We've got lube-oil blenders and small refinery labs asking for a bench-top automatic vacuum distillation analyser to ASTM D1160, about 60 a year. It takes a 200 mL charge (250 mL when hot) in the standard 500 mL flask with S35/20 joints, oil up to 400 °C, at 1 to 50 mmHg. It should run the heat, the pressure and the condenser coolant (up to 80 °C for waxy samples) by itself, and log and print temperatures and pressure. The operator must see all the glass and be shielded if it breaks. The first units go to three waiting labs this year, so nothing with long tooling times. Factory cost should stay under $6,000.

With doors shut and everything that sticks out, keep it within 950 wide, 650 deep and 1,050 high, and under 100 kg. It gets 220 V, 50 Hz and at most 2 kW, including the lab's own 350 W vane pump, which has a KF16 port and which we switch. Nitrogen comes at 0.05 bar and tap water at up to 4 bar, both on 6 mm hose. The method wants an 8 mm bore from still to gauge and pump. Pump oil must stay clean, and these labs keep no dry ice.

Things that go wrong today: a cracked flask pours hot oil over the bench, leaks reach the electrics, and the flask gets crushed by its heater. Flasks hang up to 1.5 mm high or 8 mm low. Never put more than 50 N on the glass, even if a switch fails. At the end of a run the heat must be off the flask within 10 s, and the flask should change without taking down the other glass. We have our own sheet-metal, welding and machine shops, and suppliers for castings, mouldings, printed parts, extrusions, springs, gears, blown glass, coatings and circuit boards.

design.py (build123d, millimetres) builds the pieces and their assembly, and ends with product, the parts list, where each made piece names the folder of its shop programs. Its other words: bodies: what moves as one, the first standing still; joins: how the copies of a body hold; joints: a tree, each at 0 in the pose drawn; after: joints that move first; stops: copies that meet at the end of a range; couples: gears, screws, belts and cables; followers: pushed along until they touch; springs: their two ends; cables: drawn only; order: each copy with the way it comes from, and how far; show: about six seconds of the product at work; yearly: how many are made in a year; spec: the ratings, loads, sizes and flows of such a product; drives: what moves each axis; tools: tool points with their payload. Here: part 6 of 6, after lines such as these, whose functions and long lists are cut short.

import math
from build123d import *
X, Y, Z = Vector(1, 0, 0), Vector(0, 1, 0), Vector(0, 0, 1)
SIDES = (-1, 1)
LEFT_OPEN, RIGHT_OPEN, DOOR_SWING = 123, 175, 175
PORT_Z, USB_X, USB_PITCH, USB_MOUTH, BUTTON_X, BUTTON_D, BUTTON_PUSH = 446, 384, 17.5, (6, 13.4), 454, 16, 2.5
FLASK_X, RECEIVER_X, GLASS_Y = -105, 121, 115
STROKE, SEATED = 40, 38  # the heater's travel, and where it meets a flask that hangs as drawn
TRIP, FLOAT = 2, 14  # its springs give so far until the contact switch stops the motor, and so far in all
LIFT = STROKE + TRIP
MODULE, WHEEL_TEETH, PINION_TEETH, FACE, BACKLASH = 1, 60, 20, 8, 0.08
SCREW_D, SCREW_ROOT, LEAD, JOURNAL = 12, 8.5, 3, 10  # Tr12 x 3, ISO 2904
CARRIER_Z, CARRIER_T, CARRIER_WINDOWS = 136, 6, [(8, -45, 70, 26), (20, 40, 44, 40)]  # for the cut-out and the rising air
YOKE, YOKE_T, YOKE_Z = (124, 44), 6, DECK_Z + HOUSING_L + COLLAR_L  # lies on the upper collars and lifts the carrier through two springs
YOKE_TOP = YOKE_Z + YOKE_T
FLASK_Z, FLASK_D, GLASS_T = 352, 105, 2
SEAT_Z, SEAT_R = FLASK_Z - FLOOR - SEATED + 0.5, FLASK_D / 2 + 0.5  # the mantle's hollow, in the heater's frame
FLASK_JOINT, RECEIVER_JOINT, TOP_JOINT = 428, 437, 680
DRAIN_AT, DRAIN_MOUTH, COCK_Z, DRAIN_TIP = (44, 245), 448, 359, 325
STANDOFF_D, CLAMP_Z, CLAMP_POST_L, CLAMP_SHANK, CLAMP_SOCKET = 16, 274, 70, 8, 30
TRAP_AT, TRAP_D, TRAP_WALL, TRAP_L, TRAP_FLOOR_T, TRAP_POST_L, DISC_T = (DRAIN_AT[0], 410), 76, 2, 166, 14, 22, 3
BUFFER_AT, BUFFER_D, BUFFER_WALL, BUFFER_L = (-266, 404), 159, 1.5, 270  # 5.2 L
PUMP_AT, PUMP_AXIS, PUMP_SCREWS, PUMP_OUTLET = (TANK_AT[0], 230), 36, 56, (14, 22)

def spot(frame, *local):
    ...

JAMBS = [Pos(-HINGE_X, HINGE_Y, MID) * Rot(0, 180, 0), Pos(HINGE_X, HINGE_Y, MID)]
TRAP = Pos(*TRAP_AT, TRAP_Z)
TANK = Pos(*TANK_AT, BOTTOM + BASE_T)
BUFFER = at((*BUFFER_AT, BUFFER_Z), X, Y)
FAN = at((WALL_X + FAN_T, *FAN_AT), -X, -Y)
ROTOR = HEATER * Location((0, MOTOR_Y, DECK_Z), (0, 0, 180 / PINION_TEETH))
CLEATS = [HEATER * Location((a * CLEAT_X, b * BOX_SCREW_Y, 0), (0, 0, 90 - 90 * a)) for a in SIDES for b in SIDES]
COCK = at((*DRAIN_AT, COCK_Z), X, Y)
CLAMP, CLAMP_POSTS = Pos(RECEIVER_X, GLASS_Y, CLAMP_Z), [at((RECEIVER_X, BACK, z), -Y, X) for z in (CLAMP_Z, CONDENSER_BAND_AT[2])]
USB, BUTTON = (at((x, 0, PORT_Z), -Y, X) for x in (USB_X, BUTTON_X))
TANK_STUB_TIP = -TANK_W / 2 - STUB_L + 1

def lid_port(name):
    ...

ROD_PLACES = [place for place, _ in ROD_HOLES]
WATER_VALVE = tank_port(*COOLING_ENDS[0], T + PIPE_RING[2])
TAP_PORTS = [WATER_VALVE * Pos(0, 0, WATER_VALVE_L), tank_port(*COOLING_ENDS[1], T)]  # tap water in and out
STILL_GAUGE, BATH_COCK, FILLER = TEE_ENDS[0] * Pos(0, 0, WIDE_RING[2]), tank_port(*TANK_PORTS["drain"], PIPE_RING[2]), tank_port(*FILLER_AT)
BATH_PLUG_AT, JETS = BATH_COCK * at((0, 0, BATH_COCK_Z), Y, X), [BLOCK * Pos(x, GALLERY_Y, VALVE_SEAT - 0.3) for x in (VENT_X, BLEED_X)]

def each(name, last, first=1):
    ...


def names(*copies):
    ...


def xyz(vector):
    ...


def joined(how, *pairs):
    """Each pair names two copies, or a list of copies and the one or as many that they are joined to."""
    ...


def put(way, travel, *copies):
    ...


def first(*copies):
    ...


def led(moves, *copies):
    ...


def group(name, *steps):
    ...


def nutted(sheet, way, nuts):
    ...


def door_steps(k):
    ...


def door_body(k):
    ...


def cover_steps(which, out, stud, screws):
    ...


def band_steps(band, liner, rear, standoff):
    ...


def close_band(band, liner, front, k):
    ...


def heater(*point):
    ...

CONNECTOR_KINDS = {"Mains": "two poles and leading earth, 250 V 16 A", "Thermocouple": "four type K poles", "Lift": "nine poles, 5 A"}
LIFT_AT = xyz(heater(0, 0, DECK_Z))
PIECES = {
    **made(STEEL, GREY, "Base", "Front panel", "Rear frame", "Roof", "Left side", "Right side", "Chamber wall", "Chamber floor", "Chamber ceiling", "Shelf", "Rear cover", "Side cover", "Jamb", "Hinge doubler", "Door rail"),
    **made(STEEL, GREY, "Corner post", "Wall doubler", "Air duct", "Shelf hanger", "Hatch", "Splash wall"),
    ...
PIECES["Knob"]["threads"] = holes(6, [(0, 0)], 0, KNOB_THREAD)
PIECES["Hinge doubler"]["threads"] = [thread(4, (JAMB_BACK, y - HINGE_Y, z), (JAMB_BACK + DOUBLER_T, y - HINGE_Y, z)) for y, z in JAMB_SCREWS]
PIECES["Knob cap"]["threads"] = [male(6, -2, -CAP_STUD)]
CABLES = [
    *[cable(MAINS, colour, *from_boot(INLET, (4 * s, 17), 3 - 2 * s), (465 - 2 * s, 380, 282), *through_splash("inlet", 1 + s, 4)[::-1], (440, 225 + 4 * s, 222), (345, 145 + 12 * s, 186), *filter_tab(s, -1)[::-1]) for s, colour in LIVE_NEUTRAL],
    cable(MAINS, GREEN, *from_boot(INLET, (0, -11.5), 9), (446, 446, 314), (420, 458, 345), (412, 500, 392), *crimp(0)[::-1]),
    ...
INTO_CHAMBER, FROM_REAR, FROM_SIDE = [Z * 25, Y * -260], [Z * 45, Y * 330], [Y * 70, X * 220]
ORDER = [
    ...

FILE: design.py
    led([Z * 24, X * 260], "Splash wall-1"), nutted("Right side", -X, each("Side nut", 6) + each("Printer nut", 2)), put(X, 30, "@right side"), put(X, 20, each("Cover pin", 4, 3)), put(Z, 40, "Roof-1"),
    *[step for k in range(1, 5) for step in (group(f"foot {k}", first(f"Foot stud-{k}", f"Foot base-{k}"), put(Z, 45, f"Foot nut-{k}")), put(-Z, 45, f"@foot {k}"))],
    put(-Y, 320, each("Hose grommet", 7), each("Lead grommet", 2)), put(-X, 30, "Lead grommet-3"), put(X, 30, each("Loom grommet", 2), "Lead grommet-5"), put(Z, 30, "Lead grommet-4", each("Loom grommet", 4, 3), "Shelf grommet-1"),
    put(-Y, 30, each("Splash grommet", 3), "Apron grommet-1"),
    put(-Y, 30, each("Door magnet", 4)), put(Y, 260, each("Cable clamp", 2)), put(-Z, 90, each("Cable clamp", 6, 3)),
    put(-Y, 320, each("Clamp post", 2), "Wall fitting-1"), *band_steps("Column band", "Column liner", 1, "Column"), *band_steps("Small band", "Small liner", 1, "Condenser"), *band_steps("Small band", "Small liner", 3, "Drain"),
    put(Y, 260, each("Wall washer", 4)), put(Y, 260, each("Wall screw", 4), "Wall fitting nut-1"), put(Y, 260, "Gauge tee-1"),
    *[led([X * s * 20, Y * 260], name) for s, parts in ((-1, ("Wide port seal-5", "Still gauge-1")), (1, ("Wide port seal-4", "Vacuum fitting-2"))) for name in parts],
    put(Y, 50, "Pump port-1", each("Gas port", 2)), led([Y * -40, X * 80, Y * 100], each("Bulkhead nut", 3)),
    group("buffer", first("Buffer shell-1"), put(-X, 20, "Buffer end-1"), put(X, 20, "Buffer end-2"), put(Z, 20, "Vacuum stub-2"), put(-Z, 240, each("Strap", 2))), led([Z * -25, X * 65, Y * 280], "@buffer"),
    led([Z * -240, Y * 260], each("Strap screw", 4)),
    group("manifold", first("Manifold-1"), put(Z, 40, "Vent jet-1", "Bleed jet-1"), put(Z, 10, each("Valve seal", 3), "Port seal-5"), put(Z, 30, each("Solenoid valve", 3), "Vacuum sensor-1"),
          *[put(way, 15, name) for way, parts in ((-X, ("Port seal-7", "Port plug-1")), (Y, ("Port seal-1", "Hose fitting-1", "Port seal-6", "Relief valve-1"))) for name in parts],
          *[put(way, 15, name) for k, (way, end) in enumerate(((-X, "Vacuum elbow-1"), (X, "Vacuum elbow-2"), (Y, "Vacuum fitting-1"))) for name in (f"Wide port seal-{k + 1}", end)]),
    led([Z * 20, X * 50, Y * 260], "@manifold"), led([Z * 100, X * 45, Y * 260], each("Manifold screw", 2)),
    led([X * 22, *FROM_REAR], "Condenser-1", "Compressor-1", "Compressor terminals-1", "Chiller pipes-1"), led([Z * 260, Y * 260], each("Chiller screw", 4)),
    group("trap", first("Trap floor-1"), put(Z, 20, "Trap can-1"), put(Z, 20, "Trap lid-1"), put(Z, 150, "Dip tube-1", "Vacuum stub-1"), put(Z, 190, "Trap coil-1"), put(Y, 90, "Liquid line-1", "Suction line-1"),
          put(Z, 60, "Probe seal-1"), put(Z, 120, "Trap probe-1"), put(Z, 260, "Trap lagging-1"), put(-Z, 30, each("Trap post", 3))),
    put(Y, 220, "@trap"), led([Z * -150, Y * 200], each("Trap screw", 3), "Port seal-2"), led([Z * -150, Y * 200], "Hose fitting-2"),
    *[{"put": [f"{line} line lagging-1"], "in_place": "wound"} for line in ("Liquid", "Suction")],
    group("port end", first("Tank port end-1"), put(-X, 130, "Cooling coil-1"), put(X, 20, each("Tank pipe", 6), "Filler pipe-1")),
    group("bath", first("Tank body-1"), put(X, 160, "@port end"), put(-X, 30, "Tank end-1"), put(-Y, 30, "Hose stub-1"), put(Z, 20, "Tank lid-1"), put(-Z, 140, "Tank lagging-1"),
          put(Z, 20, "Port seal-3"), put(Z, 150, "Bath heater-1", "Bath heater terminals-1", "Bath probe-1", "Level sensor-1", "Hose fitting-3")),
    led([X * -32, Z * 230, X * -108, Y * 260], "@bath"), led([Z * 230, X * -60, Y * 200], each("Bath screw", 4)),
    *[put(X, 30, name) for name in ("Port seal-11", "Water valve-1", "Port seal-12", "Hose fitting-5", "Port seal-13", "Hose fitting-6")],
    put(X, 30, "Filler neck-1", "Port seal-4", each("Port seal", 10, 8)), put(X, 30, "Bath cock-1", "Bath cock plug-1"), put(X, 30, "Hose fitting-4"), put(X, 40, "Sight glass-1"), put(X, 30, each("Banjo bolt", 2)), put(Z, 20, "Filler cap-1"),
    group("pump", first("Water pump-1"), put(Y, 25, "Suction hose-1")), led([Y * -20, Z * 45, X * 220], "@pump"), led([Z * 110, X * 220], each("Bath screw", 6, 5)),
    group("display", first("Display-1", "Display screen-1"), put(Y, 50, "Display gasket-1")), put(-Y, 60, "@display"), led(FROM_SIDE, each("Display clamp", 4)), led(FROM_SIDE, each("Display screw", 4)),
    led(FROM_SIDE, "USB module-1"), led(FROM_SIDE, each("USB nut", 2)), put(-Y, 50, "Power button body-1", "Power button-1"), led(FROM_SIDE, "Power button nut-1"),
    put(-Y, 50, "Emergency stop-1", "Emergency stop head-1"), led(FROM_SIDE, "Emergency stop nut-1"),
    put(X, 60, "Printer-1"), put(X, 20, each("Printer screw", 2)), put(Y, 50, "Mains inlet-1", "Pump socket-1"), put(Y, 20, each("Inlet screw", 4)), led([Y * -160, X * 100], "Inlet boot-1", "Socket boot-1"),
    *[led([Y * -200, X * 100], name) for name in ("Earth tag-1", "Earth tag-2", "Earth washer-1", "Earth nut-1")],
    group("plate", first("Mounting plate-1"), put(X, 20, each("Board standoff", 6), "Power supply-1", "Supply terminals-1", each("Solid-state relay", 2), "Mains filter-1", each("Filter terminals", 2), "Rail-1"), put(X, 40, each("Earth washer", 9, 6)), put(-X, 20, each("Supply screw", 4)), put(X, 40, each("Gear screw", 8)),
          put(X, 40, "Main board-1"), put(X, 20, each("Board screw", 6)), put(X, 40, "Breaker-1", "Contactor-1", "Cooler relay-1", "Pump relay-1", "Terminal block-1", "Mantle limiter-1")),
    put(X, 250, "@plate"), put(X, 230, each("Plate washer", 4)), put(X, 230, each("Plate screw", 4)),
    led([Z * -80, Y * -80], "Chamber lamp-1"), led([Z * -80, Y * -80], each("Lamp screw", 2)),
    group("fan", first("Fan frame-1", "Fan rotor-1"), put(X, 20, "Fan guard-1"), put(X, 20, each("Fan screw", 4))), led([X * 40, Y * -200], "@fan"), put(-X, 20, each("Fan screw", 8, 5)), led([Y * 15, X * 60, Y * -260], "Fan plug-1"),
    put(-X, 20, each("Rack screw", 4)), led([X * 40, Y * -240], each("Probe rack", 2)), put(X, 40, each("Rack nut", 4)),
    *door_steps(0), *door_steps(1),
    group("lead screw", first("Lead screw-1"), put(-Z, 50, "Wheel-1"), put(X, 40, "Wheel pin-1")),
    group("sensors", first("Sensor plate-1"), put(-Y, 40, each("End switch", 2)), put(Y, 40, each("End switch nut", 2)), put(-Y, 30, each("End switch nut", 4, 3))),
    group("lift", first("Deck-1"), put(Z, 20, each("Bush housing", 2)), put(-Z, 20, each("Bush", 3)), put(Z, 20, each("Bush", 5, 4)),
          put(-Z, 40, "Lift motor-1", "Motor shaft-1"), put(Z, 30, each("Motor screw", 4), "Pinion-1", "Earth tag-3"), put(Plane(ROTOR).y_dir, 30, "Pinion screw-1"), put(Z, 20, "Earth washer-2"), put(Z, 20, "Earth screw-1"),
          put(Z, 20, "Thrust race-1", "Thrust shaft washer-1"), put(Z, 60, "@lead screw"), put(-Z, 20, "Circlip-1"),
          put(Z, 110, each("Guide rod", 2)), put(-Z, 20, each("Collar", 2)), put(Z, 60, each("Collar", 4, 3)), put(Y, 20, each("Collar screw", 4)),
          put(-Y, 40, "@sensors"), put(-Y, 20, each("Sensor plate screw", 2), "Lead clip-1"), put(-Y, 20, "Lead clip screw-1"), put(Y, 20, "Lead clip-3"), put(Y, 20, "Lead clip screw-3"), put(-Z, 60, each("Deck post", 4)), put(Z, 30, each("Deck screw", 4)),
          {**put(Z, 66, "Lift nut-1"), "lead": LEAD, "at": LIFT_AT}, put(Z, 60, "Yoke-1"), put(Z, 50, each("Lift nut screw", 3), each("Heater spring", 2)), put(-Z, 110, each("Stop screw", 2))),
    group("contact", first("Contact bracket-1"), put(Y, 40, "Contact switch-1"), put(-Y, 30, "Contact switch nut-1"), put(Y, 40, "Contact switch nut-2")),
    group("carrier", first("Carrier-1"), put(Z, 20, each("Core post", 4), each("Carrier grommet", 2), "Heater terminals-1"), put(Z, 30, "Heater terminal screw-1"), put(-Z, 20, "@contact"),
          put(-Z, 30, each("Core post screw", 4), "Earth tag-4", "Lead clip-2", "Lead clip-4"), put(-Z, 20, "Earth washer-3"), put(-Z, 50, "Earth screw-2", "Lead clip screw-2", "Lead clip screw-4", each("Contact bracket screw", 2))),
    group("core", first("Bowl-1"), put(-Z, 20, each("Cut-out stud", 2)), put(-Z, 20, "Cut-out-1"), put(-Z, 30, each("Cut-out nut", 2)), put(Z, 60, "Insulating cup-1"), put(Z, 50, "Mantle-1", "Mantle thermocouple-1"), put(Z, 20, "Upper ring-1")),
    group("heater", first("Heater base-1"), put(X, 40, "Heater switch-1"), put(Y, 30, [f"{name} connector-1" for name in CONNECTOR_KINDS]), put(-Y, 30, each("Connector nut", 3)), put(Z, 140, "@lift"), put(-Z, 20, each("Post screw", 4)),
          put(Z, 60, "@carrier"), put(Z, 70, each("Rod washer", 2)), put(Z, 70, each("Rod screw", 2)), put(Z, 70, "@core"), put(Z, 30, each("Core screw", 4)),
          put(Z, 130, "Heater shell-1"), put(-X, 20, each("Shell screw", 2)), put(X, 20, each("Shell screw", 4, 3))),
    *[group(f"cleat {k}", first(f"Heater cleat-{k}"), put(-Plane(place).x_dir, 20, f"Cleat nut-{k}")) for k, place in enumerate(CLEATS, 1)], *[led(INTO_CHAMBER, f"@cleat {k}") for k in range(1, 5)], put(Z, 30, each("Cleat screw", 4)),
    led(INTO_CHAMBER, "@heater"), *[led([X * 20 * s, *INTO_CHAMBER], each("Heater screw", 2 * k + 2, 2 * k + 1)) for k, s in enumerate(SIDES)],
    led([Y * 14, Z * 210, Y * -300], [f"{name} plug-1" for name in CONNECTOR_KINDS]), put(Z, 20, "Top plate-1"),
    group("drain", first("Drain vessel-1", "Cock plug-1", "Cock nut-1"), put(Z, 20, "Drain stopper-1")), put(-Y, 300, "@drain"), *close_band("Small band", "Small liner", 4, 3),
    group("receiver", first("Receiver-1"), {**put(Z, 200, "Receiver clamp-1", "Clamp sleeves-1", "Clamp knob-1"), "turn": {"at": xyz(CLAMP.position), "axis": [0, 0, 1], "angle": 90}}), put(-Y, 280, "@receiver"), led([X * 60, Y * -300], "Clamp post screw-1"),
    group("still", first("Column-1", "Column jacket-1"), put(-Z, 30, "Flask-1"), put(X, 50, "Pinch clip-1"), put(Z, 30, "Vacuum adapter-1"), put(X, 50, "Pinch clip-3")), led([Z * 16, Y * -220], "@still"), put(X, 45, "Pinch clip-2"),
    *close_band("Column band", "Column liner", 2, 1), *close_band("Small band", "Small liner", 2, 2), led([X * 60, Y * -300], "Clamp post screw-2"),
    *[{"put": [name + "-1"], "in_place": "threaded"} for name in PIECES if name.endswith(" hose") and name != "Suction hose"],
    *[{"put": [clip], "in_place": "threaded"} for clip in each("Hose clip", 4)],  # slipped on its hose beforehand
    group("vapour probe", first("Vapour probe-1"), put(-Z, 170, "Probe stopper-1")), led([Z * 10, X * 40, Y * -240], "@vapour probe"), led([Z * 10, X * 40, Y * -240], "Liquid probe-1"),
    *cover_steps("Rear", Y, 2, 8), *cover_steps("Side", X, 3, 6), put(-Z, 15, "Hatch-1"), put(-Z, 15, each("Hatch screw", 6)),
]

product = {
    "name": "Automatic vacuum distillation analyser",
    "yearly": 60,
    "pieces": PIECES,
    "bodies": {
        "frame": ["Base-1"],
        "left door": door_body(0),
        "right door": door_body(1),
        "yoke": names("Yoke-1", "Lift nut-1", each("Lift nut screw", 3), each("Stop screw", 2), each("Heater spring", 2)),
        "heater": names(
            "Carrier-1", each("Guide rod", 2), each("Collar", 4), each("Collar screw", 4), each("Rod washer", 2), each("Rod screw", 2), each("Core post", 4), each("Core post screw", 4),
            "Bowl-1", each("Cut-out stud", 2), "Cut-out-1", each("Cut-out nut", 2), "Insulating cup-1", "Mantle-1", "Upper ring-1", each("Core screw", 4), "Heater shell-1", each("Shell screw", 4), "Top plate-1", "Earth tag-4", "Earth washer-3", "Earth screw-2",
            "Mantle thermocouple-1", "Contact bracket-1", each("Contact bracket screw", 2), "Contact switch-1", each("Contact switch nut", 2), "Lead clip-2", "Lead clip screw-2", "Lead clip-4", "Lead clip screw-4",
            each("Carrier grommet", 2), "Heater terminals-1", "Heater terminal screw-1"),
        "lead screw": ["Lead screw-1", "Wheel-1", "Wheel pin-1", "Circlip-1", "Thrust shaft washer-1"],
        "rotor": ["Motor shaft-1", "Pinion-1", "Pinion screw-1"],
        "fan": ["Fan rotor-1"],
        "cock": ["Cock plug-1", "Cock nut-1"],
        "bath cock": ["Bath cock plug-1"],
        "button": ["Power button-1"],
    },
    # Set screws, jets, and the screws of motor, stops, lift nut, guide rods, pump and condensing unit, go in with thread lock
    "joins": [
        *joined("weld", (["Front panel-1", "Rear frame-1", "Left side-1", "Right side-1", "Chamber wall-1"], "Base-1"), (["Front panel-1", "Rear frame-1", "Left side-1", "Right side-1", "Chamber wall-1"], "Roof-1"),
                (["Left side-1", "Right side-1", "Chamber wall-1", "Chamber floor-1", "Chamber ceiling-1", *each("Jamb", 2), *each("Hinge doubler", 4), *each("Door rail", 2), *each("USB stud", 2)], "Front panel-1"),
                (["Left side-1", "Right side-1", "Earth stud-1", *each("Cover pin", 2)], "Rear frame-1"), (each("Cover pin", 4, 3), "Right side-1"), (["Chamber floor-1", "Chamber ceiling-1", "Shelf-1", *each("Weld bush", 4)], "Chamber wall-1"),
                (["Chamber wall-1", "Chamber floor-1", "Chamber ceiling-1", "Shelf-1"], "Left side-1"), (each("Weld nut", 4), "Base-1"), (each("Hinge doubler", 2), "Jamb-1"), (each("Hinge doubler", 4, 3), "Jamb-2"),
                ("Corner post-1", "Front panel-1"), (["Corner post-1", *each("Air duct", 2)], "Left side-1"), (["Chamber floor-1", "Chamber ceiling-1", *each("Hinge doubler", 2)], "Corner post-1"),
                (each("Hinge doubler", 4, 3) + each("Wall doubler", 4), "Chamber wall-1"), (each("Air duct", 2), "Base-1"), ("Air duct-1", "Air duct-2"), (["Shelf-1", "Roof-1"], "Shelf hanger-1"), (each("Earth stud", 3, 2), ["Rear cover-1", "Side cover-1"]),
                (["Base-1", "Chamber wall-1", "Right side-1"], "Splash wall-1"), (each("Cut-out stud", 2), "Bowl-1"), (["Column band-1", "Small band-1", "Small band-3"], ["Column standoff-1", "Condenser standoff-1", "Drain standoff-1"]),
                (["Trap floor-1", "Trap lid-1"], "Trap can-1"), (["Dip tube-1", "Vacuum stub-1"], "Trap lid-1"), ([*each("Buffer end", 2), "Vacuum stub-2", *each("Strap", 2)], "Buffer shell-1"),
                (["Tank end-1", "Tank port end-1", "Hose stub-1", "Tank lid-1"], "Tank body-1"), (["Tank end-1", "Tank port end-1"], "Tank lid-1"), ([*each("Tank pipe", 6), "Filler pipe-1", "Cooling coil-1"], "Tank port end-1")),
        # The coil is soft-soldered along the can; the lines are silver-brazed by torch
        *joined("solder", ("Trap coil-1", "Trap can-1"), (["Liquid line-1", "Suction line-1"], "Trap coil-1"), (["Liquid line-1", "Suction line-1"], "Chiller pipes-1")),
        *joined("press", (each("Chiller nut", 4) + each("Bath nut", 6) + each("Hatch nut", 6), "Base-1"), (each("Floor nut", 4), "Chamber floor-1"), (each("Lamp nut", 2), "Chamber ceiling-1"), (each("Shelf nut", 6), "Shelf-1"),
                (each("Rear nut", 8) + each("Inlet nut", 4), "Rear frame-1"), (each("Side nut", 6) + each("Printer nut", 2), "Right side-1"),
                ("Bush-3", "Deck-1"), (["Bush-1", "Bush-2", "Bush-4", "Bush-5"], each("Bush housing", 2)), ("Wheel pin-1", "Lead screw-1"),
                ("Drain stopper-1", "Drain vessel-1"), ("Probe stopper-1", "Vapour probe-1"), (each("Cleat nut", 4), each("Heater cleat", 4)), ("Fan plug-1", "Fan frame-1"), (["Inlet boot-1", "Socket boot-1"], ["Mains inlet-1", "Pump socket-1"]),
                # Hoses are stretched over their tails, from 6 to 7 mm or from 8 to 10
                *[(name + " hose-1", end) for name, ends in (
                    ("Suction", ("Hose stub-1", "Water pump-1")), ("Feed", ("Water pump-1", "Receiver-1")), ("Receiver", ("Receiver-1", "Column-1")), ("Arm", ("Column-1",)), ("Return", ("Column-1", "Hose fitting-3")),
                    ("Drain", ("Hose fitting-2", "Drain stopper-1")), ("Adapter", ("Vacuum adapter-1", "Wall fitting-1")), ("Trap", ("Vacuum fitting-2", "Dip tube-1")), ("Manifold", ("Vacuum stub-1", "Vacuum elbow-2")),
                    ("Buffer", ("Vacuum elbow-1", "Vacuum stub-2")), ("Pump", ("Vacuum fitting-1", "Pump port-1")), ("Gas", ("Hose fitting-1", "Gas port-1")), ("Relief", ("Relief valve-1", "Gas port-2"))) for end in ends]),
        *joined("glue", (each("Strike", 2), "Door glass-1"), (each("Strike", 4, 3), "Door glass-2"), (each("Door magnet", 4), ["Door rail-1", "Door rail-2", "Door rail-2", "Door rail-1"]),
                (each("Column liner", 2), each("Column band", 2)), (each("Small liner", 4), each("Small band", 4)), ("Tank lagging-1", "Tank body-1"), ("Trap lagging-1", "Trap lid-1"), ("Bath heater terminals-1", "Bath heater-1"), ("Emergency stop head-1", "Emergency stop-1"),
                (["Liquid line lagging-1", "Suction line lagging-1"], ["Liquid line-1", "Suction line-1"]), (each("Cable clamp", 2), "Chamber wall-1"), (each("Cable clamp", 6, 3), "Chamber floor-1"), ("Display gasket-1", "Display-1"), (each("Bush housing", 2), "Deck-1")),
        *joined("snap", ("Heater switch-1", "Heater base-1"), (["Breaker-1", "Contactor-1", "Cooler relay-1", "Pump relay-1", "Terminal block-1", "Mantle limiter-1"], "Rail-1"), ("Circlip-1", "Lead screw-1")),
        *joined("clamp", (each("Column liner", 2), "Column jacket-1"), (each("Small liner", 2), "Column-1"), (each("Small liner", 4, 3), "Drain vessel-1"), ("Clamp sleeves-1", "Receiver-1"),
                (each("Pinch clip", 3), "Column-1"), (each("Pinch clip", 3), ["Flask-1", "Receiver-1", "Vacuum adapter-1"]),
                (each("Hose clip", 4), ["Suction hose-1", "Suction hose-1", "Feed hose-1", "Return hose-1"])),
        *joined("rests", ("Top plate-1", "Heater shell-1"), ("Insulating cup-1", "Bowl-1"), ("Mantle-1", "Insulating cup-1"), (["Probe stopper-1", "Liquid probe-1"], "Probe rack-1")),  # the upper ring's lip also keeps the mantle in
    ],
    "joints": [
        {"name": "lift", "type": "slide", "on": "frame", "moves": "yoke", "at": LIFT_AT, "axis": [0, 0, 1], "range": [0, LIFT]},
        {"name": "float", "type": "slide", "on": "yoke", "moves": "heater", "at": xyz(heater(0, 0, YOKE_Z)), "axis": [0, 0, 1], "range": [-FLOAT, 0], "after": {"lift": SEATED}},
        {"name": "lead screw", "type": "hinge", "on": "frame", "moves": "lead screw", "at": LIFT_AT, "axis": [0, 0, 1]},
        {"name": "rotor", "type": "hinge", "on": "frame", "moves": "rotor", "at": xyz(ROTOR.position), "axis": [0, 0, 1]},
        {"name": "fan", "type": "hinge", "on": "frame", "moves": "fan", "at": xyz(FAN.position), "axis": [1, 0, 0]},
        {"name": "left door", "type": "hinge", "on": "frame", "moves": "left door", "at": xyz(JAMBS[0].position), "axis": [0, 0, -1], "range": [-LEFT_OPEN, DOOR_SWING - LEFT_OPEN]},
        {"name": "right door", "type": "hinge", "on": "frame", "moves": "right door", "at": xyz(JAMBS[1].position), "axis": [0, 0, 1], "range": [-RIGHT_OPEN, DOOR_SWING - RIGHT_OPEN]},
        {"name": "drain cock", "type": "hinge", "on": "frame", "moves": "cock", "at": xyz(COCK.position), "axis": [1, 0, 0]},
        {"name": "bath drain", "type": "hinge", "on": "frame", "moves": "bath cock", "at": xyz(BATH_PLUG_AT.position), "axis": [0, 0, 1]},
        {"name": "power button", "type": "slide", "on": "frame", "moves": "button", "at": xyz(BUTTON.position), "axis": [0, 1, 0], "range": [0, BUTTON_PUSH]},
    ],
    "stops": [
        {"joint": "lift", "at": 0, "between": ["Collar-3", "Bush housing-1"]},
        {"joint": "lift", "at": LIFT, "between": ["Stop screw-1", "Deck-1"]},
        {"joint": "float", "at": 0, "between": ["Collar-3", "Yoke-1"]},
        {"joint": "float", "at": -FLOAT, "between": ["Carrier-1", "Lift nut-1"]},
        {"joint": "left door", "at": -LEFT_OPEN, "between": ["Strike-1", "Door magnet-1"]},
        {"joint": "left door", "at": DOOR_SWING - LEFT_OPEN, "between": ["Hinge glass leaf-1", "Hinge frame leaf-1"]},
        {"joint": "right door", "at": -RIGHT_OPEN, "between": ["Strike-3", "Door magnet-3"]},
        {"joint": "right door", "at": DOOR_SWING - RIGHT_OPEN, "between": ["Hinge glass leaf-3", "Hinge frame leaf-3"]},
    ],
    "couples": [
        {"follows": "lead screw", "drive": "lift", "ratio": -360 / LEAD, "between": ["Lead screw-1", "Lift nut-1"]},
        {"follows": "rotor", "drive": "lead screw", "ratio": -WHEEL_TEETH / PINION_TEETH, "between": ["Pinion-1", "Wheel-1"]},
    ],
    "followers": [{"joint": "float", "between": ["Mantle-1", "Flask-1"], "toward": 1}],
    "springs": [{"copy": f"Heater spring-{k + 1}", "from": ["yoke", xyz(heater(*p, YOKE_TOP))], "to": ["heater", xyz(heater(*p, CARRIER_Z))]} for k, p in enumerate(ROD_PLACES)],
    "drives": [
        {"joint": "lift", "by": ["Lift motor-1", "Motor shaft-1"], "rated": 150, "peak": 220, "speed": 5, "brake": False},
        {"joint": "fan", "by": ["Fan frame-1", "Fan rotor-1"], "rated": 0.013, "peak": 0.02, "speed": 16800, "brake": False},
    ],
    "tools": [{"on": "Mantle-1", "at": xyz(heater(0, 0, SEAT_Z - SEAT_R)), "payload_kg": 0.5}],  # the charged flask, which rests here until it is clipped
    "cables": CABLES,
    "order": ORDER,
    "show": [
        {"move": {"left door": -LEFT_OPEN, "right door": -RIGHT_OPEN}, "seconds": 1},
        {"move": {"power button": BUTTON_PUSH}, "seconds": 0.2},
        {"move": {"lift": SEATED + TRIP, "power button": 0}, "seconds": 1.4},
        {"light": True, "seconds": 0.6},
        {"move": {"lift": 0, "fan": 1800}, "seconds": 1.4},
        {"move": {"left door": 0, "right door": 0, "fan": 2880}, "seconds": 1},
        {"move": {"drain cock": 90}, "seconds": 0.6},
    ],
    "spec": {
        "grams": 75000,
        "volts": 220,
        "watts": 2000,
        "hot": {"Mantle-1": 800, "Bath heater-1": 90},
        "flows": [
            # Vapour, air and condensate are under vacuum: the 1 bar acts from outside
            {"of": "oil", "bar": 1, "in": [FLASK_X, GLASS_Y, FLASK_Z + 30], "out": [RECEIVER_X, GLASS_Y, CLAMP_Z], "bore": 12},
            {"of": "air", "bar": 1, "in": [RECEIVER_X, GLASS_Y, TOP_JOINT], "out": xyz(spot(BUFFER, 0, 0, BUFFER_L / 2)), "bore": 7},
            {"of": "water", "bar": 0.5, "in": xyz(spot(TANK, 0, TANK_STUB_TIP + 20, PUMP_AXIS)), "out": xyz(lid_port("return").position), "bore": 3},
            {"of": "water", "bar": 0.02, "in": xyz(spot(BATH_COCK, 0, 0, -40)), "out": xyz(spot(BATH_COCK, 0, 0, 42)), "open": {"bath drain": 90}, "shut": {"bath drain": 0}, "bore": 3.5},
            {"of": "water", "bar": 4, "in": xyz(spot(WATER_VALVE, 0, 0, -20)), "out": xyz(spot(TAP_PORTS[1], 0, 0, 20)), "bore": 3.5},
            {"of": "oil", "bar": 1, "in": xyz(spot(TRAP, 0, 0, TRAP_FLOOR_T + 10)), "out": [*DRAIN_AT, DRAIN_TIP + 3], "open": {"drain cock": 90}, "shut": {"drain cock": 0}, "bore": 2.5},
        ],
        "mates": [["Pump port-1", "KF16"]],
    },
}
